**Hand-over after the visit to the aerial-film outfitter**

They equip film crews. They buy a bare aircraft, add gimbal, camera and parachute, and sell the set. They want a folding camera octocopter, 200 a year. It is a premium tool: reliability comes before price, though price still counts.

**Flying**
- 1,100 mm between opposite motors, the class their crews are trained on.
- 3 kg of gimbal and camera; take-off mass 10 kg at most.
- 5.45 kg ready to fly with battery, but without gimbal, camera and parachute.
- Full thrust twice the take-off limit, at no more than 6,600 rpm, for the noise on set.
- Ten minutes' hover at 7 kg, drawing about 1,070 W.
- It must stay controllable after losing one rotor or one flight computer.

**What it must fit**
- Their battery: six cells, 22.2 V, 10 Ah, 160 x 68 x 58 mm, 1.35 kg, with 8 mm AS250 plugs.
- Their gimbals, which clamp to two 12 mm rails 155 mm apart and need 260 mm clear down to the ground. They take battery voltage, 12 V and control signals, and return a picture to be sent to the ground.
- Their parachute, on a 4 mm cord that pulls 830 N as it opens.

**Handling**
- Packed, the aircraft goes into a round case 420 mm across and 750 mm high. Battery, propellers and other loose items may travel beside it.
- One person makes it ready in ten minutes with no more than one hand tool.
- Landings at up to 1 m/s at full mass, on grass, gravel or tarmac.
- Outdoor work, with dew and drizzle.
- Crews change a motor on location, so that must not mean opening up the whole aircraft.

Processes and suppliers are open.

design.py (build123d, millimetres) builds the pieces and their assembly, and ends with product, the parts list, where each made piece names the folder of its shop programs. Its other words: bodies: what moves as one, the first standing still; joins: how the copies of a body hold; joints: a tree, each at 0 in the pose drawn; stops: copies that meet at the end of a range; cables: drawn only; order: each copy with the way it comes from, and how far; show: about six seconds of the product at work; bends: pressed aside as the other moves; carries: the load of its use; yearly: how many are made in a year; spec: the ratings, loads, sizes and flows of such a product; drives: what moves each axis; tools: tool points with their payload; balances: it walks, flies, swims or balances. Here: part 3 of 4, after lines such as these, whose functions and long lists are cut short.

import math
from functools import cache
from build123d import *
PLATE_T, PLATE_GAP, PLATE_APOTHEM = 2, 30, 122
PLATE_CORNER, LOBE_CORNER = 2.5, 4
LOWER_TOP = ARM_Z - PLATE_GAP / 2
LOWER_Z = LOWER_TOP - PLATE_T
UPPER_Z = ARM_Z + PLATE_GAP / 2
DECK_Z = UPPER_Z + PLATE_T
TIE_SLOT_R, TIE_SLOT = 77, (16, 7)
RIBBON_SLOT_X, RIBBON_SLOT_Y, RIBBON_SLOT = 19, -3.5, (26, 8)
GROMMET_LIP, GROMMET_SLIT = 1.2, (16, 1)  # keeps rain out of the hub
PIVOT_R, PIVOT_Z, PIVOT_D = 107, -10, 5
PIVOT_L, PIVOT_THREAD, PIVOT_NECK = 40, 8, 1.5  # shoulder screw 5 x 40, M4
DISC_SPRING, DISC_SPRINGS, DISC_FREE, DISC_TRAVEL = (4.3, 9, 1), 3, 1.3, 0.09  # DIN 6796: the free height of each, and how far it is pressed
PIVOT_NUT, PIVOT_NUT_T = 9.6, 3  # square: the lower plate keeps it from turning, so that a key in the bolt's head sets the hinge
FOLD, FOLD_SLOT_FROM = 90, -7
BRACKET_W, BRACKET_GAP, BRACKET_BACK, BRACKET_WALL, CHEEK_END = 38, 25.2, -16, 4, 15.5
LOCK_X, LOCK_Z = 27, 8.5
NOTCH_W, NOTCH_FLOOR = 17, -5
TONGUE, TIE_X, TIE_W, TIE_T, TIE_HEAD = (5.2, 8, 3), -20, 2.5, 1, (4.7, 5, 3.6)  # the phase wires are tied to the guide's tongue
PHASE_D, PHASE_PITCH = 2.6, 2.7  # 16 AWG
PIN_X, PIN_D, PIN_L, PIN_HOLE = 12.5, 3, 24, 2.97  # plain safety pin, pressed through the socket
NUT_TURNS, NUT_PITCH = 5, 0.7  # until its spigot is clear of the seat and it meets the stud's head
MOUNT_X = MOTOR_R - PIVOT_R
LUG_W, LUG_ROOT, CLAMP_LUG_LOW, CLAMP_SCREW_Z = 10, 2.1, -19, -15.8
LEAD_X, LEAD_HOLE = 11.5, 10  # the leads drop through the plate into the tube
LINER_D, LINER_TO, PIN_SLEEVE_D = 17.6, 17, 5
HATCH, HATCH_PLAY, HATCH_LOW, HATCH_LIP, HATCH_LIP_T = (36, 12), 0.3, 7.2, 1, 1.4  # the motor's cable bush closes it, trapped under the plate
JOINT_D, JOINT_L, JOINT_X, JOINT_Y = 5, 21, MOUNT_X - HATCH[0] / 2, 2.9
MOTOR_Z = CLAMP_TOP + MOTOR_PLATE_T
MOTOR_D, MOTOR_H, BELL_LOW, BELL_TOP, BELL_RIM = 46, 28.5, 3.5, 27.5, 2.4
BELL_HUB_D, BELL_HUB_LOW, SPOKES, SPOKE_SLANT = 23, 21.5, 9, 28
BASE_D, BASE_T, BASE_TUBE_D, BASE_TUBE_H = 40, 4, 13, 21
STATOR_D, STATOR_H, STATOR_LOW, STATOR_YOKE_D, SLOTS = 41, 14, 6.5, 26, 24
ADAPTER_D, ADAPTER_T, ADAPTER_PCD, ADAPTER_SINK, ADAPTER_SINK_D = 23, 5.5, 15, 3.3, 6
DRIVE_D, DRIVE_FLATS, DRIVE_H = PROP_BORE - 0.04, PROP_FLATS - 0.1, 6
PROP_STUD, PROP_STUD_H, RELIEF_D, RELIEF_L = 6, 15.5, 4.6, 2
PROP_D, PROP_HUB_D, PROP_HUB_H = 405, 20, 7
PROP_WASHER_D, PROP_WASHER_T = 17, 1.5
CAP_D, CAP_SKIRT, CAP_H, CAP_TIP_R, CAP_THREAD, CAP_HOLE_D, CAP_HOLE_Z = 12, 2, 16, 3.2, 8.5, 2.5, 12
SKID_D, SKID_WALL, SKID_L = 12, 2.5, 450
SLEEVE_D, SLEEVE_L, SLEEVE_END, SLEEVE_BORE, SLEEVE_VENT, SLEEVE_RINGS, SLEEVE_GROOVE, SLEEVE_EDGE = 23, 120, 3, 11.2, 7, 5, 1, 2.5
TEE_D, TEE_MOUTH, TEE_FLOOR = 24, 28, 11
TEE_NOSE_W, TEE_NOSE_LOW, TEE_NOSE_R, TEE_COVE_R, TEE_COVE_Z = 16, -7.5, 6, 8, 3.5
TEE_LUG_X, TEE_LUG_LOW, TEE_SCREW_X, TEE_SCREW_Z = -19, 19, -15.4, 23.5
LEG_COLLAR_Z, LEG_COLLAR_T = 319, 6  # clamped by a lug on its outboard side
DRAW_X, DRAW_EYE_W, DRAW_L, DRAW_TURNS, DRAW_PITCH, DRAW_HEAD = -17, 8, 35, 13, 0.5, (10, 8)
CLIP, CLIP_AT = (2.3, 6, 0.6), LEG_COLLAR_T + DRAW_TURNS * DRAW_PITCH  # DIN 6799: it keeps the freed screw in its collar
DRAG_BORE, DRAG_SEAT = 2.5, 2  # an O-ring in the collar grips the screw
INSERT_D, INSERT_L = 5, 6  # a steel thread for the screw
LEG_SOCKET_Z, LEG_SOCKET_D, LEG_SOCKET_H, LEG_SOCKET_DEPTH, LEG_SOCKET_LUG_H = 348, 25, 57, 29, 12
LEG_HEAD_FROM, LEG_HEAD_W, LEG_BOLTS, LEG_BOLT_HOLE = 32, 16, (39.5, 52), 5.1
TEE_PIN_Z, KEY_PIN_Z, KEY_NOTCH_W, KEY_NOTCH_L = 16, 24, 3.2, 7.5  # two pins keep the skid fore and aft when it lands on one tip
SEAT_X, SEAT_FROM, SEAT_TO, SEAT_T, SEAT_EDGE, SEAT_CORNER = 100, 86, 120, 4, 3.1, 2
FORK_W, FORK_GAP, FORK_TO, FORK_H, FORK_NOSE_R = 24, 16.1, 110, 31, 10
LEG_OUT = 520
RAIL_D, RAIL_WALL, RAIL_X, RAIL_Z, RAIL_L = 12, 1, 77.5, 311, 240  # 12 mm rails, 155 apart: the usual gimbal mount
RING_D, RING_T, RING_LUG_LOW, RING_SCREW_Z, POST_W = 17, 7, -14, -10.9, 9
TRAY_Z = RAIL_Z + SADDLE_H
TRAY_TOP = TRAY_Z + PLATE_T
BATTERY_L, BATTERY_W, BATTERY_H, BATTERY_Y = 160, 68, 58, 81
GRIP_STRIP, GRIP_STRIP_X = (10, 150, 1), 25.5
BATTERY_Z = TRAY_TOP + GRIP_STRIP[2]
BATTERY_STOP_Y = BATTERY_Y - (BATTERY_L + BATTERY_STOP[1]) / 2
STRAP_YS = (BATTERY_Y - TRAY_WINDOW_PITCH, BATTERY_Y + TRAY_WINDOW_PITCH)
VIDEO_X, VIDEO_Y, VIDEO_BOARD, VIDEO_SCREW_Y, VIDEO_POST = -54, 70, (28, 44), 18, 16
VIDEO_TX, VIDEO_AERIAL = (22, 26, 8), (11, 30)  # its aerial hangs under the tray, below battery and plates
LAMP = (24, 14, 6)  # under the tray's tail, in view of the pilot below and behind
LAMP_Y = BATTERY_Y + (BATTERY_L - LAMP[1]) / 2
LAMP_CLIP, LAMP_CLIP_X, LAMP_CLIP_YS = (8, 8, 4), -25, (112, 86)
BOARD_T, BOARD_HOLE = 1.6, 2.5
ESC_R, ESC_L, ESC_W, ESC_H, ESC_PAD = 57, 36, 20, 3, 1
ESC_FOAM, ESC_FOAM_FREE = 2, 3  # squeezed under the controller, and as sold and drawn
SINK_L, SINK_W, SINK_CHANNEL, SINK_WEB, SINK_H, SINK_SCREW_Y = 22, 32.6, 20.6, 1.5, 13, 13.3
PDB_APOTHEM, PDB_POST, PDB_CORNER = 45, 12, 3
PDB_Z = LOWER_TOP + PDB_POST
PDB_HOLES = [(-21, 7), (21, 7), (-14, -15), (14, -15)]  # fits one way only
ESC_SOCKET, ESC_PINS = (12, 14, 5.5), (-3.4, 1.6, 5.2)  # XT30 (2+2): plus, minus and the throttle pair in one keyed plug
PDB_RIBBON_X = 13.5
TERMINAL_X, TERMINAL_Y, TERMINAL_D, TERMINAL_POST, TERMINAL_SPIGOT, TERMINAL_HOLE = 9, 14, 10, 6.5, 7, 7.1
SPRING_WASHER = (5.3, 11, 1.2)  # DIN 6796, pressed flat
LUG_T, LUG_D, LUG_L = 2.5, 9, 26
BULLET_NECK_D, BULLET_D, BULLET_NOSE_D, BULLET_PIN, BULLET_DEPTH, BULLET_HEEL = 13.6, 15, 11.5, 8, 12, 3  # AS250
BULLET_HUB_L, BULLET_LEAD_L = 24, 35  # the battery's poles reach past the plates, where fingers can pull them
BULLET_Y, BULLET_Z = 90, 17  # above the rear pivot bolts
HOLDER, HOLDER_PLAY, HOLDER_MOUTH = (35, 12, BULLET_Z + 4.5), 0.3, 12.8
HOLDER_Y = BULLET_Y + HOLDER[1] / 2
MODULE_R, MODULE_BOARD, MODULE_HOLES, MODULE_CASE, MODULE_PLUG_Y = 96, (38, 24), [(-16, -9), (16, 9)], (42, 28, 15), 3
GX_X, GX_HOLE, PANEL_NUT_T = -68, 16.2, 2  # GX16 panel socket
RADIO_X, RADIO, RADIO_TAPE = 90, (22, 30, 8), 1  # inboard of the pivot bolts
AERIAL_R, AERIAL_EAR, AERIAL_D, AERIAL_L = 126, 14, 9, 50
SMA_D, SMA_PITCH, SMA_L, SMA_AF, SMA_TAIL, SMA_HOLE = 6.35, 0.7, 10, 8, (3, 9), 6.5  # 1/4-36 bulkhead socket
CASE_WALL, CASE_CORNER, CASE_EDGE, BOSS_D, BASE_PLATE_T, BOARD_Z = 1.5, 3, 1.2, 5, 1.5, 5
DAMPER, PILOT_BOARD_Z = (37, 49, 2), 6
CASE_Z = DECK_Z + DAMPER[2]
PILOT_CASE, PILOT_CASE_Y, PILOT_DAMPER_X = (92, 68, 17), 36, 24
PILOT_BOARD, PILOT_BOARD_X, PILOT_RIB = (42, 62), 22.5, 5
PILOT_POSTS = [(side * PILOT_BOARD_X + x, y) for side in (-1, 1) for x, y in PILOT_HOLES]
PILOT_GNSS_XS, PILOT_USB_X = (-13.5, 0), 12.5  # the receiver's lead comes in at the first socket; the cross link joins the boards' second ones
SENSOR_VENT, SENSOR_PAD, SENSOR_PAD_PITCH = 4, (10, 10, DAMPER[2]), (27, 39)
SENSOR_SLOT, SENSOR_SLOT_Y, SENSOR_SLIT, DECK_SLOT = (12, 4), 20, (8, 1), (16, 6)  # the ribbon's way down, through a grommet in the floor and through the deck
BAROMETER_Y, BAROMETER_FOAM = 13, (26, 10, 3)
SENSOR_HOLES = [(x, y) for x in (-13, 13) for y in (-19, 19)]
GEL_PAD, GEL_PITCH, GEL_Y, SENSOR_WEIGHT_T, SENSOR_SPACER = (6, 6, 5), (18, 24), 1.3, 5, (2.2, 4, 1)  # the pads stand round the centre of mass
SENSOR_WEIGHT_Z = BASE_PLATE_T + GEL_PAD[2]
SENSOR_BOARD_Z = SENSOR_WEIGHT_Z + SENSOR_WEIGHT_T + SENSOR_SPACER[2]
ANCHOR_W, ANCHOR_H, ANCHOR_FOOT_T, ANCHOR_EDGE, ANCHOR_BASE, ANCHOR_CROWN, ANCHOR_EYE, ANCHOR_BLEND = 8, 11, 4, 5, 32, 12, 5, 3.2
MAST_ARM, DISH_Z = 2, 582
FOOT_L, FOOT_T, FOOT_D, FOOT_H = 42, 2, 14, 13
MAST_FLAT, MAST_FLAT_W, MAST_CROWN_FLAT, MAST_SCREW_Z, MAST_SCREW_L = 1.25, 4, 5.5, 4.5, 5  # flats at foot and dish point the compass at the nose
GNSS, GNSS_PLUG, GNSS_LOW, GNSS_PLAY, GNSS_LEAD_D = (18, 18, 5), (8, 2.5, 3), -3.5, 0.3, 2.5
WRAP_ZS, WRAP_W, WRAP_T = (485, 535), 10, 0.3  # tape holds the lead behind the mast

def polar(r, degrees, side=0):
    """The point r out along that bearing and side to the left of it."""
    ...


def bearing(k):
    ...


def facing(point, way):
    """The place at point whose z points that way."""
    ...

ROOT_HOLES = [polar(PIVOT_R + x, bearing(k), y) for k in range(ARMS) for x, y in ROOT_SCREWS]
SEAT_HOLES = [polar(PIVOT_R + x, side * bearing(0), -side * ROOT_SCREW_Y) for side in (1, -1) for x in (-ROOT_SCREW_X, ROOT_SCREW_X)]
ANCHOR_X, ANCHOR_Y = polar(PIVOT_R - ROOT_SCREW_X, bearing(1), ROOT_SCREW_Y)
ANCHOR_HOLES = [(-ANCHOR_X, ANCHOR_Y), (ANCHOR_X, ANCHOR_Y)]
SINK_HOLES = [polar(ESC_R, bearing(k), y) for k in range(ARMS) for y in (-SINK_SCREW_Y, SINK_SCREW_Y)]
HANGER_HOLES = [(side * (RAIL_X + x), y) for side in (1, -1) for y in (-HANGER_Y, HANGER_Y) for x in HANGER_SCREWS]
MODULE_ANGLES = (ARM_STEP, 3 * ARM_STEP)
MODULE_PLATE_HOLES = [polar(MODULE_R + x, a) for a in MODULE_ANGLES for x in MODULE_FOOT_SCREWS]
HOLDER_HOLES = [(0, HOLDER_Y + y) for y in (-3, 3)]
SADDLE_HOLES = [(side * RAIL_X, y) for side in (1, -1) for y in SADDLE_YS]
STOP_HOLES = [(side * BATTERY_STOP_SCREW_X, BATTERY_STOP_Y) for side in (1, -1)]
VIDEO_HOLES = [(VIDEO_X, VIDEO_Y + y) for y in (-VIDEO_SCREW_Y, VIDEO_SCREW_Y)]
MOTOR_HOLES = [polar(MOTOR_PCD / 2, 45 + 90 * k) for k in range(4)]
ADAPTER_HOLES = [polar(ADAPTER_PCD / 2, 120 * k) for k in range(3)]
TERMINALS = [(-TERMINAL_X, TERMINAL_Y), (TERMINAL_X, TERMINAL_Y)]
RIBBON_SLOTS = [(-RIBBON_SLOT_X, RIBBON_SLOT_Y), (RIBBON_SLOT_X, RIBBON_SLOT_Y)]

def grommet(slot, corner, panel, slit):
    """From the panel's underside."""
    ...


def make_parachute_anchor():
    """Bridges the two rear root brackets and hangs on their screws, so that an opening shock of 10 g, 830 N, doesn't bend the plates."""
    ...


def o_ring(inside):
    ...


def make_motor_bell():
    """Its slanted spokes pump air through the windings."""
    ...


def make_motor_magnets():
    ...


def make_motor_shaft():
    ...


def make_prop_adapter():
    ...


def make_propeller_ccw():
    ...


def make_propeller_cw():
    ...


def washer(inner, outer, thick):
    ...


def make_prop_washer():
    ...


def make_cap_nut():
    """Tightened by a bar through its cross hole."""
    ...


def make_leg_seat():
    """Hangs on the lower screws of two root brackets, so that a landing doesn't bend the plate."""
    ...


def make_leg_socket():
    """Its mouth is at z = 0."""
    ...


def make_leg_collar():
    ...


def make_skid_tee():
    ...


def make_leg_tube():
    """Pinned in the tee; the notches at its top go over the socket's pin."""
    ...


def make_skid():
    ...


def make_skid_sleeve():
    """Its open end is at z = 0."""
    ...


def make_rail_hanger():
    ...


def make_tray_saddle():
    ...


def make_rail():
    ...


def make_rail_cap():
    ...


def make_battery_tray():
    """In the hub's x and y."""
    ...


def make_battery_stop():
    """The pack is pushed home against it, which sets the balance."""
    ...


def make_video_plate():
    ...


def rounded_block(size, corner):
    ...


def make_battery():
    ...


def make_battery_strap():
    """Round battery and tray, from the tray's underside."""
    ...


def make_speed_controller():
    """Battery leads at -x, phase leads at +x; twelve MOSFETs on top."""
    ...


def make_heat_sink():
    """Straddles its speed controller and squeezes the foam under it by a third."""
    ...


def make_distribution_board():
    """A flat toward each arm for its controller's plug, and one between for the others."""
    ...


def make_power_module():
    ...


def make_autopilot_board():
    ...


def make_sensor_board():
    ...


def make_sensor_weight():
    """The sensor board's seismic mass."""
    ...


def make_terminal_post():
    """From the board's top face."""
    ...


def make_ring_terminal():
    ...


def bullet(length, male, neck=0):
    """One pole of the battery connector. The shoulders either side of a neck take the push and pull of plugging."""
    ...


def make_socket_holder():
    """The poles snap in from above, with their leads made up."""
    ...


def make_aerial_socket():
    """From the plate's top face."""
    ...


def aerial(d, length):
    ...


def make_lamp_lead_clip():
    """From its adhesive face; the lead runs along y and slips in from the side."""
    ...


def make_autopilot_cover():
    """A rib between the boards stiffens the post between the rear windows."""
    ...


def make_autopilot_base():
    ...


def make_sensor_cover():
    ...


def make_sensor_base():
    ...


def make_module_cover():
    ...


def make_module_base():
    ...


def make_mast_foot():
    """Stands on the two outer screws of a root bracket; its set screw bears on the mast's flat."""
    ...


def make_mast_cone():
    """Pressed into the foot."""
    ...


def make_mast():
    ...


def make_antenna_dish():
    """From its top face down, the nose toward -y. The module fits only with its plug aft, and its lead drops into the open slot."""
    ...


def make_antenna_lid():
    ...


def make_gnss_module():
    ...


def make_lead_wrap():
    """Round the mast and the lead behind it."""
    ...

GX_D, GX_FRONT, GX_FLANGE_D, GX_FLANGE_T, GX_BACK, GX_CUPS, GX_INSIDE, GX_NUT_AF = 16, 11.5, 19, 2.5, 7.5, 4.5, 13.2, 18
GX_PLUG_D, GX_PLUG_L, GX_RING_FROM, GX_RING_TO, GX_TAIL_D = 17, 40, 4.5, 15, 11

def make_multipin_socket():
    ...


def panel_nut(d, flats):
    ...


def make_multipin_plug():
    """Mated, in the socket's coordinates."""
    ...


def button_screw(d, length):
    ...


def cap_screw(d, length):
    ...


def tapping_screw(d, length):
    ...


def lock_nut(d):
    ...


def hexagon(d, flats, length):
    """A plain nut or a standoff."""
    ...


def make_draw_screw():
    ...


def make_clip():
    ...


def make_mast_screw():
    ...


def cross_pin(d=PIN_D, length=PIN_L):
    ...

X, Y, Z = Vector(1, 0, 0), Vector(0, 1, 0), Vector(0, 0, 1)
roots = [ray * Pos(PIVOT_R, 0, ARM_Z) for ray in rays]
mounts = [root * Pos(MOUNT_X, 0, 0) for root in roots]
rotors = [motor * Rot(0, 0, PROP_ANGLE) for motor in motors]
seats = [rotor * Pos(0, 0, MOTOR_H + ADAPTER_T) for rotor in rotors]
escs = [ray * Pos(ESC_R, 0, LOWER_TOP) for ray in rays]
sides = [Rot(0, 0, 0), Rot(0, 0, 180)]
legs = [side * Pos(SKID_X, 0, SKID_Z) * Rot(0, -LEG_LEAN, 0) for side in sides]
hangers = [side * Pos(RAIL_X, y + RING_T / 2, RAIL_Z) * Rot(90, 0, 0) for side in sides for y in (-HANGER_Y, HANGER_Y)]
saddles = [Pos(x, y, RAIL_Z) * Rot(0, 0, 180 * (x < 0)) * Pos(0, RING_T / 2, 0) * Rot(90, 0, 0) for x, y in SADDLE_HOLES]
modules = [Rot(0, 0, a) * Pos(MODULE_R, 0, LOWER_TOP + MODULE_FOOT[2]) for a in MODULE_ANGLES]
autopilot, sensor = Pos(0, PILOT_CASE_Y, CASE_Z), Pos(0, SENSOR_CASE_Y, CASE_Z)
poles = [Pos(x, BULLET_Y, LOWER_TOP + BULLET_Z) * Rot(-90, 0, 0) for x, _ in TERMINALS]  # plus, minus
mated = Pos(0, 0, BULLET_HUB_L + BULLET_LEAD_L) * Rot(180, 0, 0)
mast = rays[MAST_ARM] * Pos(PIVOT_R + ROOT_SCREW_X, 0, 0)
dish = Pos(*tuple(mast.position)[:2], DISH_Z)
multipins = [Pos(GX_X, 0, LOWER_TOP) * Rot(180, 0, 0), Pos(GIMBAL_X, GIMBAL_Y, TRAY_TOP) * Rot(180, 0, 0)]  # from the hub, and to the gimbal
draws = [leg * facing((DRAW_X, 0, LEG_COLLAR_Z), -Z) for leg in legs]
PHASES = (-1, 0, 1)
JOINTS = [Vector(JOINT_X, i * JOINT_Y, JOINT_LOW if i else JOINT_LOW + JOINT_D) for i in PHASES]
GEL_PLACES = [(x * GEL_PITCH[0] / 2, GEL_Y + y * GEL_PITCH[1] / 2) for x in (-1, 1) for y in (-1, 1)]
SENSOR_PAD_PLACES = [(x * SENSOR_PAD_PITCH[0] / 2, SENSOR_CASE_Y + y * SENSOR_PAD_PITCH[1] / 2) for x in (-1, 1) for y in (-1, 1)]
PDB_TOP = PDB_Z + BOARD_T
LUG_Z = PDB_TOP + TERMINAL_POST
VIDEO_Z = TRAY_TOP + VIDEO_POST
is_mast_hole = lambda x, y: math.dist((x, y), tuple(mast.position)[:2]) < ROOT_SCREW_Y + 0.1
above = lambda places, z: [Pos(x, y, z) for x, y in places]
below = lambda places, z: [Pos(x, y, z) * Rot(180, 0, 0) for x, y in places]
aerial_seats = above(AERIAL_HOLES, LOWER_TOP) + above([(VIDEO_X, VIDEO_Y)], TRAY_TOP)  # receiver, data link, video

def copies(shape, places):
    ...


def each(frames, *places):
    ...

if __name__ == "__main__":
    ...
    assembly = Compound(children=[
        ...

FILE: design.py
        *copies(make_motor_bell(), rotors),  # Motor bell
        *copies(make_motor_magnets(), rotors),  # Motor magnets
        *copies(make_motor_shaft(), rotors),  # Motor shaft
        *copies(make_prop_adapter(), each(rotors[0::2], Pos(0, 0, MOTOR_H))),  # Prop adapter
        *copies(make_prop_adapter(), each(rotors[1::2], Pos(0, 0, MOTOR_H))),  # Prop adapter, left-hand
        *copies(cap_screw(3, 8), each(seats, *above(ADAPTER_HOLES, -ADAPTER_SINK))),  # Adapter screw, thread lock
        *copies(make_propeller_ccw(), each(seats[0::2], Pos(0, 0, PROP_HUB_H / 2))),  # Propeller CCW
        *copies(make_propeller_cw(), each(seats[1::2], Pos(0, 0, PROP_HUB_H / 2))),  # Propeller CW
        *copies(make_prop_washer(), each(seats, Pos(0, 0, PROP_HUB_H))),  # Prop washer
        *copies(make_cap_nut(), each(seats[0::2], Pos(0, 0, PROP_HUB_H + PROP_WASHER_T))),  # Cap nut
        *copies(make_cap_nut(), each(seats[1::2], Pos(0, 0, PROP_HUB_H + PROP_WASHER_T))),  # Cap nut, left-hand
        *copies(rounded_block((SINK_L, ESC_W - 2, ESC_FOAM_FREE), 1), escs),  # Controller foam
        *copies(make_speed_controller(), each(escs, Pos(0, 0, ESC_FOAM))),  # Speed controller
        *copies(rounded_block((SINK_L, ESC_W - 2, ESC_PAD), 1), each(escs, Pos(0, 0, ESC_FOAM + ESC_H))),  # Thermal pad
        *copies(make_heat_sink(), escs),  # Heat sink
        *copies(button_screw(3, 8), below(SINK_HOLES, LOWER_Z)),  # Heat sink screw, thread lock
        *copies(hexagon(3, 5.5, PDB_POST), above(PDB_HOLES, LOWER_TOP)),  # Board standoff
        *copies(button_screw(3, 6), below(PDB_HOLES, LOWER_Z) + above(PDB_HOLES, PDB_TOP)),  # Standoff screw, thread lock
        Pos(0, 0, PDB_Z) * make_distribution_board(),  # Distribution board-1
        *copies(make_terminal_post(), above(TERMINALS, PDB_TOP)),  # Terminal post
        *copies(make_ring_terminal(), above(TERMINALS, LUG_Z)),  # Ring terminal
        *copies(washer(*SPRING_WASHER), above(TERMINALS, LUG_Z + LUG_T)),  # Terminal washer
        *copies(button_screw(5, 10), above(TERMINALS, LUG_Z + LUG_T + SPRING_WASHER[2])),  # Terminal screw
        Pos(0, HOLDER_Y, LOWER_TOP) * make_socket_holder(),  # Socket holder-1
        *copies(tapping_screw(2.2, 9.5), below(HOLDER_HOLES, LOWER_Z)),  # Holder screw
        poles[0] * bullet(BULLET_HUB_L, False, HOLDER[1]),  # Power socket-1
        poles[1] * bullet(BULLET_HUB_L, True, HOLDER[1]),  # Power plug-1
        *copies(make_module_base(), modules),  # Module base
        modules[0] * Pos(0, 0, BOARD_Z) * make_power_module(),  # Main power module-1
        modules[1] * Pos(0, 0, BOARD_Z) * make_power_module(),  # Payload power module-1
        *copies(make_module_cover(), modules),  # Module cover
        *copies(tapping_screw(2.2, 13), each(modules, *below(MODULE_HOLES, 0))),  # Module screw
        *copies(tapping_screw(2.2, 9.5), below(MODULE_PLATE_HOLES, LOWER_Z)),  # Module foot screw
        *copies(rounded_block((*RADIO[:2], RADIO_TAPE), 2), each(sides, Pos(RADIO_X, 0, LOWER_TOP))),  # Radio tape
        Pos(RADIO_X, 0, LOWER_TOP + RADIO_TAPE) * rounded_block(RADIO, 2),  # Radio receiver-1
        Pos(-RADIO_X, 0, LOWER_TOP + RADIO_TAPE) * rounded_block(RADIO, 2),  # Data link-1
        *copies(make_aerial_socket(), aerial_seats),  # Aerial socket
        *copies(panel_nut(SMA_D, SMA_AF), each(aerial_seats, facing((0, 0, -PLATE_T), -Z))),  # Aerial nut
        *copies(aerial(AERIAL_D, AERIAL_L), each(aerial_seats[:2], facing((0, 0, -SMA_L / 2), -Z))),  # Aerial
        aerial_seats[2] * facing((0, 0, -SMA_L / 2), -Z) * aerial(*VIDEO_AERIAL),  # Video aerial-1
        Pos(0, LAMP_Y, TRAY_Z - LAMP[2]) * rounded_block(LAMP, 3),  # Status lamp-1
        *copies(make_lamp_lead_clip(), below([(LAMP_CLIP_X, y) for y in LAMP_CLIP_YS], TRAY_Z)),  # Lamp lead clip
        *copies(make_multipin_socket(), multipins),  # Multipin socket
        *copies(panel_nut(GX_D, GX_NUT_AF), each(multipins, Pos(0, 0, PLATE_T))),  # Multipin nut
        multipins[0] * make_multipin_plug(),  # Multipin plug-1
        Pos(0, ANCHOR_Y, DECK_Z) * make_parachute_anchor(),  # Parachute anchor-1
        *copies(button_screw(3, 12), above(ANCHOR_HOLES, DECK_Z + ANCHOR_FOOT_T)),  # Anchor screw, thread lock
        *copies(grommet(RIBBON_SLOT, PLATE_CORNER, PLATE_T, GROMMET_SLIT), above(RIBBON_SLOTS, UPPER_Z)),  # Harness grommet
        *copies(rounded_block(DAMPER, 2), above([(-PILOT_DAMPER_X, PILOT_CASE_Y), (PILOT_DAMPER_X, PILOT_CASE_Y)], DECK_Z)),  # Damping pad
        *copies(rounded_block(SENSOR_PAD, 2), above(SENSOR_PAD_PLACES, DECK_Z)),  # Sensor case pad
        autopilot * make_autopilot_base(),  # Autopilot base-1
        *copies(make_autopilot_board(), each([autopilot], *above([(-PILOT_BOARD_X, 0), (PILOT_BOARD_X, 0)], PILOT_BOARD_Z))),  # Autopilot board
        autopilot * make_autopilot_cover(),  # Autopilot cover-1
        *copies(tapping_screw(2.2, 6.5), each([autopilot], *above(PILOT_POSTS, PILOT_BOARD_Z + BOARD_T))),  # Autopilot screw
        sensor * make_sensor_base(),  # Sensor base-1
        sensor * Pos(0, SENSOR_SLOT_Y, 0) * grommet(SENSOR_SLOT, CASE_EDGE, BASE_PLATE_T, SENSOR_SLIT),  # Sensor grommet-1
        *copies(rounded_block(GEL_PAD, 0.5), each([sensor], *above(GEL_PLACES, BASE_PLATE_T))),  # Gel pad
        sensor * Pos(0, 0, SENSOR_WEIGHT_Z) * make_sensor_weight(),  # Sensor weight-1
        *copies(washer(*SENSOR_SPACER), each([sensor], *above(SENSOR_HOLES, SENSOR_WEIGHT_Z + SENSOR_WEIGHT_T))),  # Sensor spacer
        sensor * Pos(0, 0, SENSOR_BOARD_Z) * make_sensor_board(),  # Sensor board-1
        sensor * Pos(0, BAROMETER_Y, SENSOR_BOARD_Z + BOARD_T) * rounded_block(BAROMETER_FOAM, 1),  # Barometer foam-1
        sensor * make_sensor_cover(),  # Sensor cover-1
        *copies(cap_screw(2, 6), each([sensor], *above(SENSOR_HOLES, SENSOR_BOARD_Z + BOARD_T))),  # Sensor screw, thread lock
        mast * Pos(0, 0, DECK_Z) * make_mast_foot(),  # Mast foot-1
        *copies(button_screw(3, 10), above([h for h in ROOT_HOLES if is_mast_hole(*h)], DECK_Z + FOOT_T)),  # Mast foot screw, thread lock
        mast * Pos(0, 0, DECK_Z + FOOT_H) * make_mast_cone(),  # Mast cone-1
        mast * Pos(0, 0, DECK_Z) * make_mast(),  # Mast-1
        *copies(make_mast_screw(), each([mast], facing((MAST_FLAT + MAST_SCREW_L, 0, DECK_Z + MAST_SCREW_Z), X))),  # Mast screw, thread lock
        *copies(make_lead_wrap(), each([dish], *[Pos(0, 0, z - DISH_Z) for z in WRAP_ZS])),  # Lead wrap
        dish * make_antenna_dish(),  # Antenna dish-1
        dish * Pos(0, 0, GNSS_LOW) * make_gnss_module(),  # GNSS compass module-1
        dish * make_antenna_lid(),  # Antenna lid-1
        *copies(make_leg_seat(), each(sides, Pos(SEAT_X, 0, LOWER_Z))),  # Leg seat
        *copies(button_screw(3, 12), each(sides, *below(SEAT_HOLES, LOWER_Z - SEAT_T))),  # Leg seat screw, thread lock

        *copies(make_leg_socket(), each(legs, Pos(0, 0, LEG_SOCKET_Z))),  # Leg socket
        *copies(cross_pin(), each(legs, facing((-PIN_L / 2, 0, LEG_SOCKET_Z + KEY_PIN_Z), X))),  # Leg key pin
        *copies(cap_screw(5, 35), each(legs, *[facing((0, -FORK_W / 2, LEG_SOCKET_Z + z), -Y) for z in LEG_BOLTS])),  # Leg socket bolt
        *copies(lock_nut(5), each(legs, *[facing((0, FORK_W / 2, LEG_SOCKET_Z + z), Y) for z in LEG_BOLTS])),  # Leg socket nut
        *copies(make_leg_tube(), each(legs, Pos(0, 0, TEE_FLOOR))),  # Leg tube
        *copies(make_leg_collar(), each(legs, Pos(0, 0, LEG_COLLAR_Z))),  # Leg collar
        *copies(button_screw(3, 10), each(legs, facing((-CLAMP_SCREW_Z, LUG_W / 2, LEG_COLLAR_Z + LEG_COLLAR_T / 2), Y))),  # Collar screw, thread lock
        *copies(make_draw_screw(), draws),  # Leg draw screw
        *copies(make_clip(), each(legs, Pos(DRAW_X, 0, LEG_COLLAR_Z + CLIP_AT))),  # Draw screw clip
        *copies(o_ring(DRAG_BORE), each(draws, Pos(0, 0, -DRAG_SEAT / 2))),  # Draw screw locking ring
        *copies(washer(3, INSERT_D, INSERT_L), each(legs, Pos(DRAW_X, 0, LEG_SOCKET_Z))),  # Thread insert, thread lock
        *copies(make_skid_tee(), legs),  # Skid tee
        *copies(cross_pin(), each(legs, facing((0, -PIN_L / 2, TEE_PIN_Z), Y))),  # Tee pin
        *copies(button_screw(3, 10), each(legs, facing((TEE_SCREW_X, LUG_W / 2, TEE_SCREW_Z), Y))),  # Tee clamp screw, thread lock
        *copies(make_skid(), legs),  # Skid
        *copies(button_screw(3, 22), each(legs, facing((TEE_NOSE_W / 2, 0, 0), X))),  # Skid bolt
        *copies(lock_nut(3), each(legs, facing((-TEE_NOSE_W / 2, 0, 0), -X))),  # Skid nut
        *copies(make_skid_sleeve(), each(legs, *[facing(s * Y * (SKID_L / 2 + SLEEVE_END - SLEEVE_L), s * Y) for s in (1, -1)])),  # Skid sleeve
        *copies(make_rail_hanger(), hangers),  # Rail hanger
        *copies(button_screw(3, 8), above(HANGER_HOLES, LOWER_TOP)),  # Hanger screw, thread lock
        *copies(make_tray_saddle(), saddles),  # Tray saddle
        *copies(button_screw(3, 10), each(hangers + saddles, facing((LUG_W / 2, RING_SCREW_Z, RING_T / 2), X))),  # Rail clamp screw, thread lock
        *copies(make_rail(), each(sides, facing((RAIL_X, -RAIL_L / 2, RAIL_Z), Y))),  # Payload rail
        *copies(make_rail_cap(), each(sides, *[facing((RAIL_X, s * RAIL_L / 2, RAIL_Z), s * Y) for s in (1, -1)])),  # Rail cap
        Pos(0, 0, TRAY_Z) * make_battery_tray(),  # Battery tray-1
        *copies(button_screw(3, 8), above(SADDLE_HOLES, TRAY_TOP)),  # Tray screw, thread lock
        *copies(rounded_block(GRIP_STRIP, 2), above([(-GRIP_STRIP_X, BATTERY_Y), (GRIP_STRIP_X, BATTERY_Y)], TRAY_TOP)),  # Grip strip
        Pos(0, BATTERY_STOP_Y, TRAY_TOP) * make_battery_stop(),  # Battery stop-1
        *copies(tapping_screw(2.2, 9.5), below(STOP_HOLES, TRAY_Z)),  # Stop screw
        *copies(hexagon(3, 5.5, VIDEO_POST), above(VIDEO_HOLES, TRAY_TOP)),  # Video standoff
        *copies(button_screw(3, 6), below(VIDEO_HOLES, TRAY_Z) + above(VIDEO_HOLES, VIDEO_Z + PLATE_T)),  # Video plate screw, thread lock
        Pos(VIDEO_X, VIDEO_Y, VIDEO_Z) * make_video_plate(),  # Video plate-1
        Pos(VIDEO_X, VIDEO_Y, VIDEO_Z + PLATE_T) * rounded_block(VIDEO_TX, 1),  # Video transmitter-1
        Pos(0, BATTERY_Y, BATTERY_Z) * make_battery(),  # Battery-1
        poles[0] * mated * bullet(BULLET_LEAD_L, True),  # Battery plug-1
        poles[1] * mated * bullet(BULLET_LEAD_L, False),  # Battery socket-1
        *copies(make_battery_strap(), [Pos(0, y, TRAY_Z) for y in STRAP_YS]),  # Battery strap
    ])


# ================================================================ product
LOCK, LEFT = ", thread lock", ", left-hand"
GREY, DARK, BLACK, CARBON = "#6c6d75 anodised aluminium", "#232325 anodised aluminium", "#242424 plastic", "#2e2e2e plastic"
ALUMINIUM = "aluminium 6061-T6"
LAMINATE = "phenolic laminate"
CARBON_TUBE = "aluminium 6061-T6"
STRONG_ALUMINIUM = "aluminium 7075-T6"
MOTOR = "brushless outrunner motor 4114, 400 KV, 22.2 V, 25 A, shaft 4, N42SH magnets"
BATTERY = "lithium polymer battery pack 6S, 22.2 V, 10 Ah, 25 C, with protection, thermistor and AS250 anti-spark plugs"


def made(name, material, finish, folder=None, **more):
    return {name: {"folder": folder or name.lower().replace(" ", "_"), "material": material, "finish": finish, **more}}


def unit(name, sold_as, material, finish, grams, **more):
    return {name: {"bought": sold_as, "material": material, "finish": finish, "grams": grams, **more}}


def standard(sold_as, *names):
    return {name: {"bought": sold_as, "finish": "stainless steel"} for name in names}


def thread(male, d, pitch, start, end):
    return {"male": male, "d": d, "pitch": pitch, "from": list(start), "to": list(end)}


def one(name, k=0):
    return f"{name}-{k + 1}"


def some(name, count, k=0):
    """The k-th run of count copies."""
    return [one(name, count * k + i) for i in range(count)]


def point(frame, x, y, z):
    return [round(v, 3) for v in (frame * Pos(x, y, z)).position]


def way(frame, along):
    return [round(v, 6) for v in ((frame * Pos(along)).position - frame.position).normalized()]


def put(names, along, travel, frame=Location()):
    return {"put": [names] if isinstance(names, str) else names, "from": way(frame, along), "travel": travel}


def cable(d, colour, frame, *stations):
    return {"d": d, "finish": f"{colour} rubber", "through": [[body, point(frame, *at), way(frame, along)] for body, at, along in stations]}


def propeller_name(k):
    return one(("Propeller CCW", "Propeller CW")[k % 2], k // 2)


def handed(name, k):
    return one(name + LEFT * (k % 2), k // 2)


def standoff_threads(length):
    return [thread(False, 3, 0.5, (0, 0, end), (0, 0, length / 2)) for end in (0, length)]


STUD = [thread(True, PROP_STUD, 1, (0, 0, ADAPTER_T + DRIVE_H + RELIEF_L), (0, 0, ADAPTER_T + PROP_STUD_H))]
CAP = [thread(False, PROP_STUD, 1, (0, 0, 0), (0, 0, CAP_THREAD))]
pieces = {
    **made("Lower plate", LAMINATE, CARBON), **made("Upper plate", LAMINATE, CARBON),
    **made("Battery tray", LAMINATE, CARBON), **made("Video plate", LAMINATE, CARBON),
    **made("Arm tube", CARBON_TUBE, "#2e2e2e anodised aluminium"), **made("Leg tube", STRONG_ALUMINIUM, "#2e2e2e anodised aluminium"),
    **made("Payload rail", CARBON_TUBE, "#2e2e2e anodised aluminium"), **made("Mast", STRONG_ALUMINIUM, "#9a9ba0 anodised aluminium"),
    **made("Root bracket", ALUMINIUM, GREY), **made("Arm socket", ALUMINIUM, GREY),
    **made("Pivot bush", "phosphor bronze", "bronze"), **made("Pressure bush", "phosphor bronze", "bronze"), **made("Sensor weight", "stainless steel 304", "stainless steel"),
    **made("Pivot nut" + LOCK, "stainless steel 304", "stainless steel", "pivot_nut", threads=[thread(False, 4, 0.7, (0, 0, 0), (0, 0, PIVOT_NUT_T))]),
    **made("Fold nut", ALUMINIUM, "#b4b5bc anodised aluminium"), **made("Tube plug", ALUMINIUM, GREY, inside="#26262c anodised aluminium"),
    **made("Motor clamp", ALUMINIUM, GREY), **made("Motor plate", ALUMINIUM, GREY), **made("Prop washer", ALUMINIUM, GREY),
    **made("Prop adapter", ALUMINIUM, GREY, threads=STUD), **made("Prop adapter" + LEFT, ALUMINIUM, GREY, "prop_adapter_left", threads=STUD),
    **made("Cap nut", ALUMINIUM, GREY, threads=CAP), **made("Cap nut" + LEFT, ALUMINIUM, GREY, "cap_nut_left", threads=CAP),
    **made("Heat sink", "aluminium 6063-T6", DARK), **made("Parachute anchor", ALUMINIUM, DARK),
    **made("Mast foot", ALUMINIUM, DARK), **made("Mast cone", ALUMINIUM, DARK),
    **made("Leg seat", ALUMINIUM, GREY), **made("Leg socket", ALUMINIUM, GREY), **made("Leg collar", ALUMINIUM, GREY),
    **made("Skid tee", ALUMINIUM, GREY), **made("Skid", STRONG_ALUMINIUM, GREY), **made("Skid sleeve", "foam", "#262626 foam"),
    **made("Rail hanger", ALUMINIUM, "#55565c anodised aluminium"), **made("Tray saddle", ALUMINIUM, "#55565c anodised aluminium"),
    **made("Cable guide", "PA12", BLACK), **made("Socket holder", "PA12", BLACK), **made("Autopilot cover", "PA12", BLACK), **made("Autopilot base", "PA12", BLACK),
    **made("Sensor cover", "PA12", CARBON), **made("Sensor base", "PA12", CARBON), **made("Module cover", "PA12", BLACK), **made("Module base", "PA12", BLACK),
    **made("Antenna dish", "PA12", BLACK), **made("Antenna lid", "PA12", BLACK), **made("Battery stop", "PA12", BLACK),
    **made("Root cable bush", "PA12", BLACK), **made("Motor cable bush", "PA12", BLACK),
    **made("Distribution board", "FR4", "black"), **made("Main power module", "FR4", "green"), **made("Payload power module", "FR4", "green"),
    **made("Autopilot board", "FR4", "green"), **made("Sensor board", "FR4", "green"),
    **unit("Motor base", MOTOR, "aluminium 7075", GREY, 14, threads=[thread(False, 3, 0.5, (x, y, 0), (x, y, BASE_T)) for x, y in MOTOR_HOLES]),
    **unit("Motor stator", MOTOR, "silicon steel", "#3f5a46 paint", 52), **unit("Motor windings", MOTOR, "copper", "copper", 26),
    **unit("Motor bearing", MOTOR, "bearing steel", "steel", 1), **unit("Motor magnets", MOTOR, "NdFeB", "nickel", 10),
    **unit("Motor shaft", MOTOR, "steel", "steel", 3),
    **unit("Motor bell", MOTOR, "aluminium and steel", GREY, 34, threads=[thread(False, 3, 0.5, (x, y, MOTOR_H), (x, y, BELL_HUB_LOW)) for x, y in ADAPTER_HOLES]),
    # Every second propeller is mirrored, or the aircraft could not hold its heading
    **unit("Propeller CCW", "carbon propeller 16 x 5.4, anticlockwise", "carbon fibre", CARBON, 27),
    **unit("Propeller CW", "carbon propeller 16 x 5.4, clockwise", "carbon fibre", CARBON, 27),
    **unit("Speed controller", "sensorless brushless speed controller 40 A, 6S, with XT30 (2+2) lead and 550 mm phase leads that end in 3.5 mm bullets", "FR4", "#1d3a2a plastic", 9),
    **unit("Controller foam", "adhesive foam tape 22 x 18 x 3", "foam", "black foam", 0.1),
    **unit("Thermal pad", "self-adhesive silicone thermal pad 22 x 18 x 1", "silicone", "#8fb4d8 rubber", 1),
    **unit("Radio tape", "adhesive foam tape 30 x 22 x 1", "foam", "black foam", 0.1),
    **unit("Damping pad", "adhesive damping foam 37 x 49 x 2", "foam", "black foam", 0.7),
    **unit("Sensor case pad", "adhesive damping foam 10 x 10 x 2", "foam", "black foam", 0.04),
    **unit("Barometer foam", "open-cell polyurethane foam 26 x 10 x 3, adhesive at its rim", "foam", "black foam", 0.03),
    **unit("Sensor grommet", "slit rubber grommet for a slot 12 x 4 in a 1.5 mm panel", "rubber EPDM", "black rubber", 0.3),
    **unit("Gel pad", "self-adhesive silicone gel damper 6 x 6 x 5, 0.2 N/mm", "silicone", "#8fb4d8 rubber", 0.2),
    **unit("Sensor spacer", "round spacer M2 x 1, bore 2.2, outside 4, nylon", "PA6", "white plastic", 0.01),
    **unit("Fold buffer", "self-adhesive polyurethane buffer 22 x 5 x 2, 90 Shore A", "TPU", "black rubber", 0.3),
    **unit("Grip strip", "self-adhesive non-slip silicone strip 150 x 10 x 1", "silicone", "black rubber", 1.7),
    **unit("Harness grommet", "slit rubber grommet for a slot 26 x 8 in a 2 mm panel", "rubber EPDM", "black rubber", 1.2),
    **unit("Cable tie", "cable tie 2.5 x 100, nylon, 80 N", "PA6", BLACK, 0.15, flexible=True),
    **unit("Lead wrap", "clear PVC adhesive tape, 10 wide", "PVC", "clear", 0.1, flexible=True),
    **unit("Phase connector", "pair of 3.5 mm bullet connectors, 40 A, in heat-shrink sleeves", "brass", BLACK, 1.3),
    **unit("Battery", BATTERY, "lithium polymer", "#1b1d24 plastic", 1330), **unit("Battery plug", BATTERY, "brass and nylon", BLACK, 12),
    **unit("Battery socket", BATTERY, "brass and nylon", BLACK, 12),
    # Plus and minus are of opposite gender, so that the battery can't be plugged in the wrong way round.
    **unit("Power socket", "AS250 anti-spark bullet socket 8 mm, 250 A peak", "brass and nylon", BLACK, 12),
    **unit("Power plug", "AS250 bullet plug 8 mm, 250 A peak", "brass and nylon", BLACK, 12),
    **unit("Battery strap", "hook-and-loop strap 20 x 300", "fabric", "black fabric", 6),
    **unit("Ring terminal", "ring terminal 16 mm2, M5, with insulating sleeve", "copper, tinned", "tin", 6),
    **unit("Terminal post", "solder-in board terminal M5, 10 x 6.5, 250 A", "brass", "tin", 3.3, threads=[thread(False, 5, 0.8, (0, 0, TERMINAL_POST), (0, 0, -BOARD_T))]),
    **unit("Terminal washer", "conical spring washer DIN 6796, 5.3 x 11 x 1.2", "stainless spring steel 301", "stainless steel", 0.7),
    **unit("Pivot disc spring", "conical spring washer DIN 6796, 4.3 x 9 x 1, free height 1.3, zinc flake coated", "spring steel", "zinc steel", 0.4),
    **unit("Pivot washer", "plain washer ISO 7092, 5.3 x 9 x 1, 300 HV", "stainless steel 304", "stainless steel", 0.3),
    "Fold nut locking ring": {"bought": "ORING 3.5x1.5", "material": "rubber EPDM", "finish": "black rubber"},
    "Draw screw locking ring": {"bought": "ORING 2.5x1.5", "material": "rubber EPDM", "finish": "black rubber"},
    **unit("Leg draw screw", "captive knurled thumb screw M3 x 35, head 10 x 8, grooved for its clip", "stainless steel 303", "stainless steel", 6.8,
           threads=[thread(True, 3, DRAW_PITCH, (0, 0, 2 * INSERT_L - DRAW_L), (0, 0, -DRAW_L))]),
    **unit("Thread insert" + LOCK, "threaded insert M3 in M5, 6 long", "stainless steel 303", "stainless steel", 0.5,
           threads=[thread(male, d, pitch, (0, 0, 0), (0, 0, INSERT_L)) for male, d, pitch in ((True, INSERT_D, 0.8), (False, 3, DRAW_PITCH))]),
    **unit("Radio receiver", "2.4 GHz radio receiver, 16 channels S.BUS, 5 V, U.FL aerial socket", "ABS", BLACK, 9),
    **unit("Data link", "2.4 GHz telemetry radio module, 5 V 0.5 W, U.FL aerial socket", "ABS", BLACK, 10),
    **unit("Aerial socket", "SMA bulkhead socket with U.FL pigtail", "brass", "gold", 3, threads=[thread(True, SMA_D, SMA_PITCH, (0, 0, 0), (0, 0, -SMA_L))]),
    **unit("Aerial nut", "SMA panel nut 1/4-36", "brass", "gold", 0.4, threads=[thread(False, SMA_D, SMA_PITCH, (0, 0, 0), (0, 0, PANEL_NUT_T))]),
    **unit("Aerial", "stub aerial 2.4 GHz, SMA, 9 x 50", "ABS", BLACK, 5, threads=[thread(False, SMA_D, SMA_PITCH, (0, 0, 0), (0, 0, SMA_L / 2))]),
    **unit("Video aerial", "stub aerial 5.8 GHz, circularly polarised, SMA, 11 x 30", "ABS", BLACK, 4, threads=[thread(False, SMA_D, SMA_PITCH, (0, 0, 0), (0, 0, SMA_L / 2))]),
    **unit("Status lamp", "RGB status LED module 5 V 0.5 W, in a diffusing case, self-adhesive", "PC", "white plastic", 4),
    **unit("Lamp lead clip", "self-adhesive cable clip 8 x 8, for 1.6 mm", "PA6", BLACK, 0.2),
    **unit("GNSS compass module", "GNSS receiver module with patch antenna and compass, 18 x 18 x 5, 5 V", "ceramic", "#b9a58a plastic", 6),
    **unit("Video transmitter", "5.8 GHz video transmitter 12 V 3 W, U.FL aerial socket, self-adhesive", "aluminium", DARK, 12),
    **unit("Multipin socket", "GX aviation connector, 16 mm panel socket, 8 pins, 125 V, 5 A", "zinc alloy", "nickel", 11.7, threads=[thread(True, GX_D, 1, (0, 0, 0), (0, 0, GX_FRONT))]),
    **unit("Multipin nut", "panel nut M16 x 1", "brass", "nickel", 1.4, threads=[thread(False, GX_D, 1, (0, 0, 0), (0, 0, PANEL_NUT_T))]),
    **unit("Multipin plug", "GX aviation plug GX16-8, 8 contacts, 200 V, 5 A", "zinc alloy", "nickel", 23.7, threads=[thread(False, GX_D, 1, (0, 0, GX_RING_FROM), (0, 0, GX_FRONT))]),
    **unit("Rail cap", "rubber end cap for 12 mm tube", "rubber", "black rubber", 0.7),
    **unit("Pivot bolt", "shoulder screw 5 x 40, M4", "stainless steel 304", "stainless steel", 8, threads=[thread(True, 4, 0.7, (0, 0, -PIVOT_L - PIVOT_NECK), (0, 0, -PIVOT_L - PIVOT_THREAD))]),
    **unit("Board standoff", "hexagon standoff M3 x 12, female-female, 5.5 across flats, brass", "brass", "brass", 2.1, threads=standoff_threads(PDB_POST)),
    **unit("Video standoff", "hexagon standoff M3 x 16, female-female, 5.5 across flats, brass", "brass", "brass", 2.8, threads=standoff_threads(VIDEO_POST)),
    # Tightening, N m: M2 0.05; M3 0.5, 0.4 through laminate and 1.1 in the arm sockets' clamps; cap nuts 2; terminals 3; leg bolts 4; fold nuts and draw screws finger tight.
    # A pivot bolt goes 160 degrees past touching its springs, and on until the freed arm holds another 1.5 N at its motor; a fold stud's head is set 0.8 above its tightened nut.
    **standard("ISO7380 M3x6", "Motor screw" + LOCK, "Video plate screw" + LOCK, "Standoff screw" + LOCK),
    **standard("ISO7380 M3x8", *[name + LOCK for name in ("Upper plate screw", "Lower plate screw", "Heat sink screw", "Hanger screw", "Tray screw")]),
    **standard("ISO7380 M3x10", "Motor clamp screw" + LOCK, "Mast foot screw" + LOCK, "Collar screw" + LOCK, "Tee clamp screw" + LOCK, "Rail clamp screw" + LOCK),
    **standard("ISO7380 M3x12", "Leg seat screw" + LOCK, "Anchor screw" + LOCK), **standard("ISO7380 M3x22", "Skid bolt"),
    **standard("ISO7380 M4x20", "Fold stud" + LOCK), **standard("ISO7380 M5x10", "Terminal screw"), **standard("ISO4762 M2x6", "Sensor screw" + LOCK),
    **standard("ISO4762 M3x8", "Motor plate screw" + LOCK, "Adapter screw" + LOCK), **standard("ISO4762 M3x14", "Socket clamp screw" + LOCK),
    **standard("ISO4762 M5x35", "Leg socket bolt"), **standard("ISO4026 M3x5", "Mast screw" + LOCK),
    **standard("ISO10511 M3", "Skid nut"), **standard("ISO7040 M5", "Leg socket nut"),
    **standard("ISO2338 3x24", "Safety pin", "Leg key pin", "Tee pin"), **standard("ISO2338 2.5x28", "Mount pin"), **standard("DIN6799 2.3", "Draw screw clip"),
    **standard("TAPPING 2.2x6.5", "Autopilot screw"), **standard("TAPPING 2.2x9.5", "Holder screw", "Stop screw", "Module foot screw"), **standard("TAPPING 2.2x13", "Module screw"),
}

bodies, joins, joints, stops, drives, cables, arm_steps, motor_steps = {"frame": ["Lower plate-1"]}, [], [], [], [], [], [], []
LEG_NAMES = ("right leg", "left leg")

# ---------------------------------------------------------------- legs and battery come off before the arms fold
# To pack it, the rigid propellers come off by their cap nuts, the battery is taken out and the fold nuts are undone while it still stands: the hinges hold the arms.
for k, (name, leg) in enumerate(zip(LEG_NAMES, legs)):
    screw_name = f"{name} screw"
    bodies[name] = [one(piece, k) for piece in ("Leg tube", "Leg collar", "Collar screw" + LOCK, "Draw screw locking ring", "Skid tee", "Tee pin", "Tee clamp screw" + LOCK,
                                                "Skid", "Skid bolt", "Skid nut")] + some("Skid sleeve", 2, k)
    bodies[screw_name] = [one("Leg draw screw", k), one("Draw screw clip", k)]
    joints += [
        {"name": name, "type": "slide", "on": "frame", "moves": name, "at": point(leg, 0, 0, LEG_SOCKET_Z), "axis": way(leg, -Z), "range": [0, LEG_OUT], "comes_out": True, "lifted": True,
         "after": {screw_name: 360 * DRAW_TURNS}, "holds_by": [one("Leg draw screw", k), one("Thread insert" + LOCK, k)]},
        {"name": screw_name, "type": "screw", "on": "frame", "moves": screw_name, "at": point(leg, DRAW_X, 0, LEG_COLLAR_Z), "axis": way(leg, -Z), "pitch": DRAW_PITCH,
         "range": [0, 360 * DRAW_TURNS], "comes_out": True}]
    stops.append({"joint": screw_name, "at": 360 * DRAW_TURNS, "between": [one("Draw screw clip", k), one("Leg collar", k)]})
    joins += [[one("Leg tube", k), one(piece, k), "clamp"] for piece in ("Leg collar", "Skid tee")] + [[sleeve, one("Skid", k), "press"] for sleeve in some("Skid sleeve", 2, k)]
    joins += [[one("Leg key pin", k), one("Leg socket", k), "press"], [one("Tee pin", k), one("Skid tee", k), "press"]]
bodies["battery"] = ["Battery-1", "Battery plug-1", "Battery socket-1"]
joints.append({"name": "battery", "type": "slide", "on": "frame", "moves": "battery", "at": [0, BATTERY_Y, BATTERY_Z], "axis": [0, 1, 0], "range": [0, 4 * BATTERY_L], "comes_out": True,
               "holds_by": ["Battery strap-1", "Battery-1"]})
stripped = {"battery": 4 * BATTERY_L, **{name: LEG_OUT for name in LEG_NAMES}, **{f"{name} screw": 360 * DRAW_TURNS for name in LEG_NAMES}}

# ---------------------------------------------------------------- arms
BEND, GUIDE_WIRE_Z, PIN_WIRE_Z = 8.5, NOTCH_FLOOR + TONGUE[2] + PHASE_D / 2, -(PIN_SLEEVE_D + PHASE_D) / 2 - 0.1
SLACK = [(50 + 24 * i, 5.5 * (-1) ** i) for i in range(15)]  # the wires snake in the tube, 40 mm to spare: folding draws 13 of that, lifting the connectors out 20
ESC_WIRE_Z, ESC_PLUG_Z = ESC_FOAM + BOARD_T + PHASE_D / 2, PDB_POST + BOARD_T + ESC_SOCKET[2] / 2
# A controller's leads turn back under the distribution board, run out beside the heat sink and come in over it to their plug.
# colour, diameter, the side distance at the controller, beside the sink and in the plug, and the height of its first turn
ESC_LEADS = [("red", PHASE_D, -2.5, -17.5, ESC_PINS[0], 10), ("black", PHASE_D, 2.5, 18, ESC_PINS[1], 5), ("white", 1.4, 0, 13.5, ESC_PINS[2], 10)]
ESC_TURNS_X, ESC_LANE_Z = (-12.5, 8), 10


def u_turn(start, end, along):
    """The stations of a half circle that leaves start along that way and comes back at end."""
    chord = Vector(end) - Vector(start)
    return [("frame", start, along), ("frame", Vector(start) + chord / 2 + along * chord.length / 2, chord), ("frame", end, -along)]


for k, (root, mount, esc) in enumerate(zip(roots, mounts, escs)):
    arm, rotor, nut, fold = (f"{word} {k + 1}" for word in ("arm", "rotor", "fold nut", "fold"))
    fixed = [one(piece, k) for piece in ("Motor base", "Motor stator", "Motor windings")] + some("Motor bearing", 2, k)
    turning = [one(piece, k) for piece in ("Motor bell", "Motor magnets", "Motor shaft")]
    bodies[arm] = [one(piece, k) for piece in ("Arm socket", "Socket clamp screw" + LOCK, "Safety pin", "Fold stud" + LOCK, "Arm tube", "Tube plug", "Motor plate",
                                               "Root cable bush", "Motor cable bush", "Mount pin")] + fixed + some("Phase connector", 3, k) \
        + some("Motor clamp", 2, k) + some("Motor clamp screw" + LOCK, 2, k) + some("Motor plate screw" + LOCK, 4, k) + some("Motor screw" + LOCK, 4, k)
    bodies[rotor] = turning + [handed("Prop adapter", k), *some("Adapter screw" + LOCK, 3, k), propeller_name(k), one("Prop washer", k), handed("Cap nut", k)]
    bodies[nut] = [one("Fold nut", k), one("Fold nut locking ring", k)]
    joins += [[one("Arm tube", k), grip, "clamp"] for grip in (one("Arm socket", k), *some("Motor clamp", 2, k))]
    joins += [[one("Tube plug", k), one("Arm tube", k), "glue"], [one("Safety pin", k), one("Arm socket", k), "press"], [one("Mount pin", k), one("Motor clamp", 2 * k + 1), "press"],
              [one("Pivot bush", k), one("Root bracket", k), "press"], [one("Fold buffer", k), "Lower plate-1", "glue"], [one("Cable tie", k), one("Cable guide", k), "tie"],
              [one("Controller foam", k), "Lower plate-1", "glue"], [one("Speed controller", k), one("Controller foam", k), "glue"], [one("Thermal pad", k), one("Speed controller", k), "glue"]]
    joints += [
        {"name": fold, "type": "hinge", "on": "frame", "moves": arm, "at": point(root, 0, 0, PIVOT_Z), "axis": way(root, Y), "range": [0, FOLD], "lifted": True,
         "after": {**stripped, nut: 360 * NUT_TURNS}, "holds_by": [one("Fold nut", k), one("Root bracket", k)]},
        {"name": nut, "type": "screw", "on": arm, "moves": nut, "at": point(root, LOCK_X, BRACKET_W / 2, LOCK_Z), "axis": way(root, Y), "pitch": NUT_PITCH, "range": [0, 360 * NUT_TURNS]},
        {"name": rotor, "type": "hinge", "on": arm, "moves": rotor, "at": point(mount, 0, 0, MOTOR_Z), "axis": [0, 0, 1]}]
    stops += [{"joint": fold, "at": 0, "between": [one("Arm socket", k), one("Root bracket", k)]}, {"joint": fold, "at": FOLD, "between": [one("Arm socket", k), one("Fold buffer", k)]},
              {"joint": nut, "at": 360 * NUT_TURNS, "between": [one("Fold nut", k), one("Fold stud" + LOCK, k)]}]
    # 0.024 N m an ampere: 15 A lasting, 25 A peak; 6,600 rpm under the propeller
    drives.append({"joint": rotor, "by": [one("Motor stator", k), one("Motor bell", k)], "rated": 0.36, "peak": 0.6, "speed": 39600, "brake": False})
    for i, joint in zip(PHASES, JOINTS):
        y, lead_x = i * PHASE_PITCH, MOUNT_X + LEAD_X
        cables += [
            cable(PHASE_D, "black", root, ("frame", (ESC_R + ESC_L / 2 - 4 - PIVOT_R, 2 * y, ESC_WIRE_Z - PLATE_GAP / 2), X + Z), ("frame", (TIE_X - TIE_W / 2, y, GUIDE_WIRE_Z), X),
                  ("frame", (BRACKET_BACK + BRACKET_WALL, y, GUIDE_WIRE_Z), X), (arm, (0, y, PIN_WIRE_Z + 1), X), (arm, (PIN_X, y, PIN_WIRE_Z), X),
                  *[(arm, (x, y, z), X) for x, z in SLACK], (arm, joint - BEND * X, X), (arm, joint, X)),
            cable(PHASE_D, "black", root, (arm, joint + JOINT_L * X, X), (arm, (lead_x, y, joint.Z + BEND), Z), (arm, (lead_x, y, MOTOR_Z + STATOR_LOW), Z))]
    for colour, d, pad, lane, pin, z in ESC_LEADS:
        inner, outer = ESC_TURNS_X
        cables.append(cable(d, colour, esc, *u_turn((inner, pad, ESC_FOAM + BOARD_T + d / 2), (inner, lane, z), -X),
                            *u_turn((outer, lane, ESC_LANE_Z), (outer, pin, ESC_PLUG_Z), X), ("frame", (PDB_APOTHEM - 1 - ESC_R, pin, ESC_PLUG_Z), -X)))
    arm_steps += [
        {"group": f"motor {k + 1}", "steps": [
            {"put": fixed + turning}, put(handed("Prop adapter", k), Z, 20), put(some("Adapter screw" + LOCK, 3, k), Z, 20), put(one("Motor plate", k), -Z, 20),
            put(some("Motor screw" + LOCK, 4, k), -Z, 20)]},
        {"group": nut, "steps": [{"put": [one("Fold nut", k)]}, put(one("Fold nut locking ring", k), Y, 10, root), put(one("Fold stud" + LOCK, k), Y, 25, root)]},
        {"group": f"bracket {k + 1}", "steps": [
            {"put": [one("Root bracket", k)]},
            *[{"put": [one(bush, k)], "path": [[10 * v for v in way(root, inward)], [0, 0, -20]]} for bush, inward in (("Pivot bush", -Y), ("Pressure bush", Y))]]},
        {"group": arm, "steps": [
            {"put": [one("Arm socket", k)]}, put(one("Root cable bush", k), X, 45, root), put(one("Arm tube", k), X, 40, root), put(one("Safety pin", k), Y, 35, root),
            put(one("Socket clamp screw" + LOCK, k), Y, 30, root), *[put(clamp, X, 70, root) for clamp in some("Motor clamp", 2, k)],
            put(one("Mount pin", k), Y, 35, root), put(one("Tube plug", k), X, 20, root),
            put(f"@bracket {k + 1}", -X, 60, root), put(one("Pivot bolt", k), Y, 55, root),
            *[put(piece, -Y, 20, root) for piece in (one("Pivot washer", k), *some("Pivot disc spring", DISC_SPRINGS, k), one("Pivot nut" + LOCK, k))],
            put("@" + nut, Y, 25, root), put(one("Cable guide", k), Z, 30)]}]
    # With the arm on the lower plate, its controller's leads are drawn through to the hatch, one by one, and tied; then the motor is plugged in. Nothing is soldered.
    motor_steps += [
        {"put": [one("Cable tie", k)], "in_place": "tied"},
        *[{"put": [one("Phase connector", 3 * k + i)], "path": [[HATCH[1] / 2 * v for v in way(root, X)], [0, 0, 30]]} for i in (0, 2, 1)],
        put(one("Motor cable bush", k), Z, 20), put(f"@motor {k + 1}", Z, 20), put(some("Motor plate screw" + LOCK, 4, k), Z, 40), put(some("Motor clamp screw" + LOCK, 2, k), Y, 30, root)]

# ---------------------------------------------------------------- wiring
# Rails
#   22.2 V   battery, 250 A; 48 A in hover, 82 A at 10 kg, 200 A for seconds. AS250 plugs (the isolator) and 6 AWG leads to the distribution board,
#            which has a 40 A fuse for each speed controller, a 3 A fuse for each converter and a 3 A fuse for the gimbal.
#   5 V, 1   main power module, 2 A: autopilot 1 and its half of the sensor board.
#   5 V, 2   standby converter on the distribution board, 1 A: autopilot 2 and its half of the sensor board.
#   5 V      from either, through diodes and a resettable fuse each: receiver, data link, status lamp, GNSS.
#   12 V     payload power module, 1.5 A: video transmitter and camera. Its plug has five ways, the main module's four.
#   3.3 V    a regulator on each autopilot board and two on the sensor board, 0.3 A.
# Loads
#   Motors 1-8       25 A peak each from its 40 A speed controller: its three 16 AWG leads run inside the tube to bullet connectors under the motor.
#                    No brake; the rotor's angle comes from back EMF.
#   Controllers 1-8  two 16 AWG leads and a PWM pair in one plug on the distribution board, driven by whichever autopilot is in command.
#   Autopilots 1, 2  a 20-way harness each to the distribution board, which passes on all signals. Whichever is in command holds the other off until its own
#                    heartbeat stops, so one that restarts in the air stays the standby. The boards are made without their firmware
#   Sensor board     two gyro-accelerometers and two barometers, a supply and an I2C bus for each autopilot: a flat 8-way silicone ribbon, 30 AWG,
#                    which loops back under the floating weight and leaves through the floor.
#   GNSS, compass    a 6-core lead down the back of the mast to autopilot 1.
#   Cross link       an 8-core lead between the autopilots: those six lines, and a serial pair, crossed, that gives the standby the heading, mode and set points.
#   Payload          22.2 V, 12 V, a serial line and S.BUS through the multi-pin plug to the gimbal's socket on the tray; from there video and 12 V to the transmitter,
#                    and a coaxial lead on to its aerial under the tray.
#   Status lamp      5 V and its data line on the multi-pin plug's last two pins, then under the tray to its tail.
#   Radios           a lead each to the distribution board, and a coaxial one to an aerial under the lower plate.
#   Stop             disarmed by radio (receiver, S.BUS), isolated by pulling the plugs.
PLUG_Z = 1.6  # a side-entry plug's wires above its board
MAIN_D, MAIN_BEND, COAX_D = 8.5, 26, 1.4
hub = Location()
wire_z, bullet_z, lug_z = PDB_TOP + PLUG_Z, LOWER_TOP + BULLET_Z, LUG_Z + LUG_D / 2
pilot_z, sensor_z = (CASE_Z + z + BOARD_T + PLUG_Z for z in (PILOT_BOARD_Z, SENSOR_BOARD_Z))
plug_end, radio_top = BULLET_Y + BULLET_HUB_L + BULLET_LEAD_L, LOWER_TOP + RADIO_TAPE + RADIO[2]
leaves_pack = math.degrees(math.acos((BATTERY_Y + BATTERY_L / 2 - plug_end) / MAIN_BEND))
outward = lambda angle: Vector(*polar(1, angle))
spoke = lambda r, angle, z, along: ("frame", (*polar(r, angle), z), along)
into_board = lambda angle: spoke(PDB_APOTHEM - 1, angle, wire_z, -outward(angle))
for side, colour in ((-1, "red"), (1, "black")):
    x = side * TERMINAL_X
    cables += [
        cable(MAIN_D, colour, hub, *[("battery", (x, plug_end + y, bullet_z - MAIN_BEND + z), Vector(0, -z, y)) for y, z in (polar(MAIN_BEND, a) for a in (-leaves_pack, 0, 90))]),
        cable(MAIN_D, colour, hub, ("frame", (x, BULLET_Y - BULLET_HEEL, bullet_z), -Y), ("frame", (x, PDB_APOTHEM, lug_z), -Y), ("frame", (x, TERMINAL_Y + LUG_L, lug_z), -Y)),
        cable(GROMMET_SLIT[1], "black", hub, ("frame", (side * PDB_RIBBON_X, RIBBON_SLOT_Y, PDB_TOP + 3), Z), ("frame", (side * RIBBON_SLOT_X, RIBBON_SLOT_Y, UPPER_Z - GROMMET_LIP), Z),
              ("frame", (side * RIBBON_SLOT_X, RIBBON_SLOT_Y, DECK_Z + GROMMET_LIP), Z), ("frame", (side * PILOT_BOARD_X, RIBBON_SLOT_Y + 5, pilot_z), Y),
              ("frame", (side * PILOT_BOARD_X, PILOT_CASE_Y - PILOT_BOARD[1] / 2 + 1, pilot_z), Y))]
cables += [cable(2, "black", module, ("frame", (1 - MODULE_BOARD[0] / 2, MODULE_PLUG_Y + 1.5 * pair, BOARD_Z + BOARD_T + PLUG_Z), -X),  # a twisted pair in, and one out
                 ("frame", (-MODULE_CASE[0] / 2 - 2, MODULE_PLUG_Y + 1.5 * pair, BOARD_Z + BOARD_T + PLUG_Z), -X),
                 *[("frame", (r - MODULE_R, side * pair, wire_z - module.position.Z), -X) for r, side in ((ESC_R - 2, 1.1), (PDB_APOTHEM - 1, 1.5))])
           for module in modules for pair in (1, -1)]

for side in (1, -1):  # from each radio behind a root bracket and along a power module to its aerial
    turned = lambda angle: 90 - side * (90 - angle)
    bay, coax_z, flank = turned(MODULE_ANGLES[0]), UPPER_Z - 9, -side * (MODULE_CASE[1] + COAX_D + 1) / 2
    cables.append(cable(COAX_D, "black", hub, ("frame", (side * (RADIO_X - RADIO[0] / 4), RADIO[1] / 4, radio_top), Z),
                        spoke(TIE_SLOT_R, turned(bearing(0)), coax_z, side * outward(turned(bearing(0)) + 90)),
                        *[("frame", (*polar(MODULE_R + x, bay, flank), coax_z), outward(bay)) for x in (-MODULE_CASE[0] / 4, MODULE_CASE[0] / 2 - 3)],
                        ("frame", (*polar(AERIAL_R, bay, flank / 2.5), coax_z - 4), side * outward(bay + 90)), spoke(AERIAL_R, bay, LOWER_TOP + SMA_TAIL[1], -Z)))
(gnss_in, link_1), (_, link_2) = [[(board + x, PILOT_CASE_Y + PILOT_BOARD[1] / 2 - 1, pilot_z) for x in PILOT_GNSS_XS] for board in (-PILOT_BOARD_X, PILOT_BOARD_X)]
behind_mast = lambda x, y, z, along: ("frame", (dish.position.X + x, dish.position.Y + y, z), along)
cups_z, hub_cups_z, over_z = TRAY_TOP + GX_BACK + GX_CUPS, LOWER_TOP + GX_BACK + GX_CUPS, UPPER_Z - 7
RIBBON_BEND, CROSS_LINK_D = 3.5, 2.8
amidships = lambda y, z, along: ("frame", (0, y, z), along)
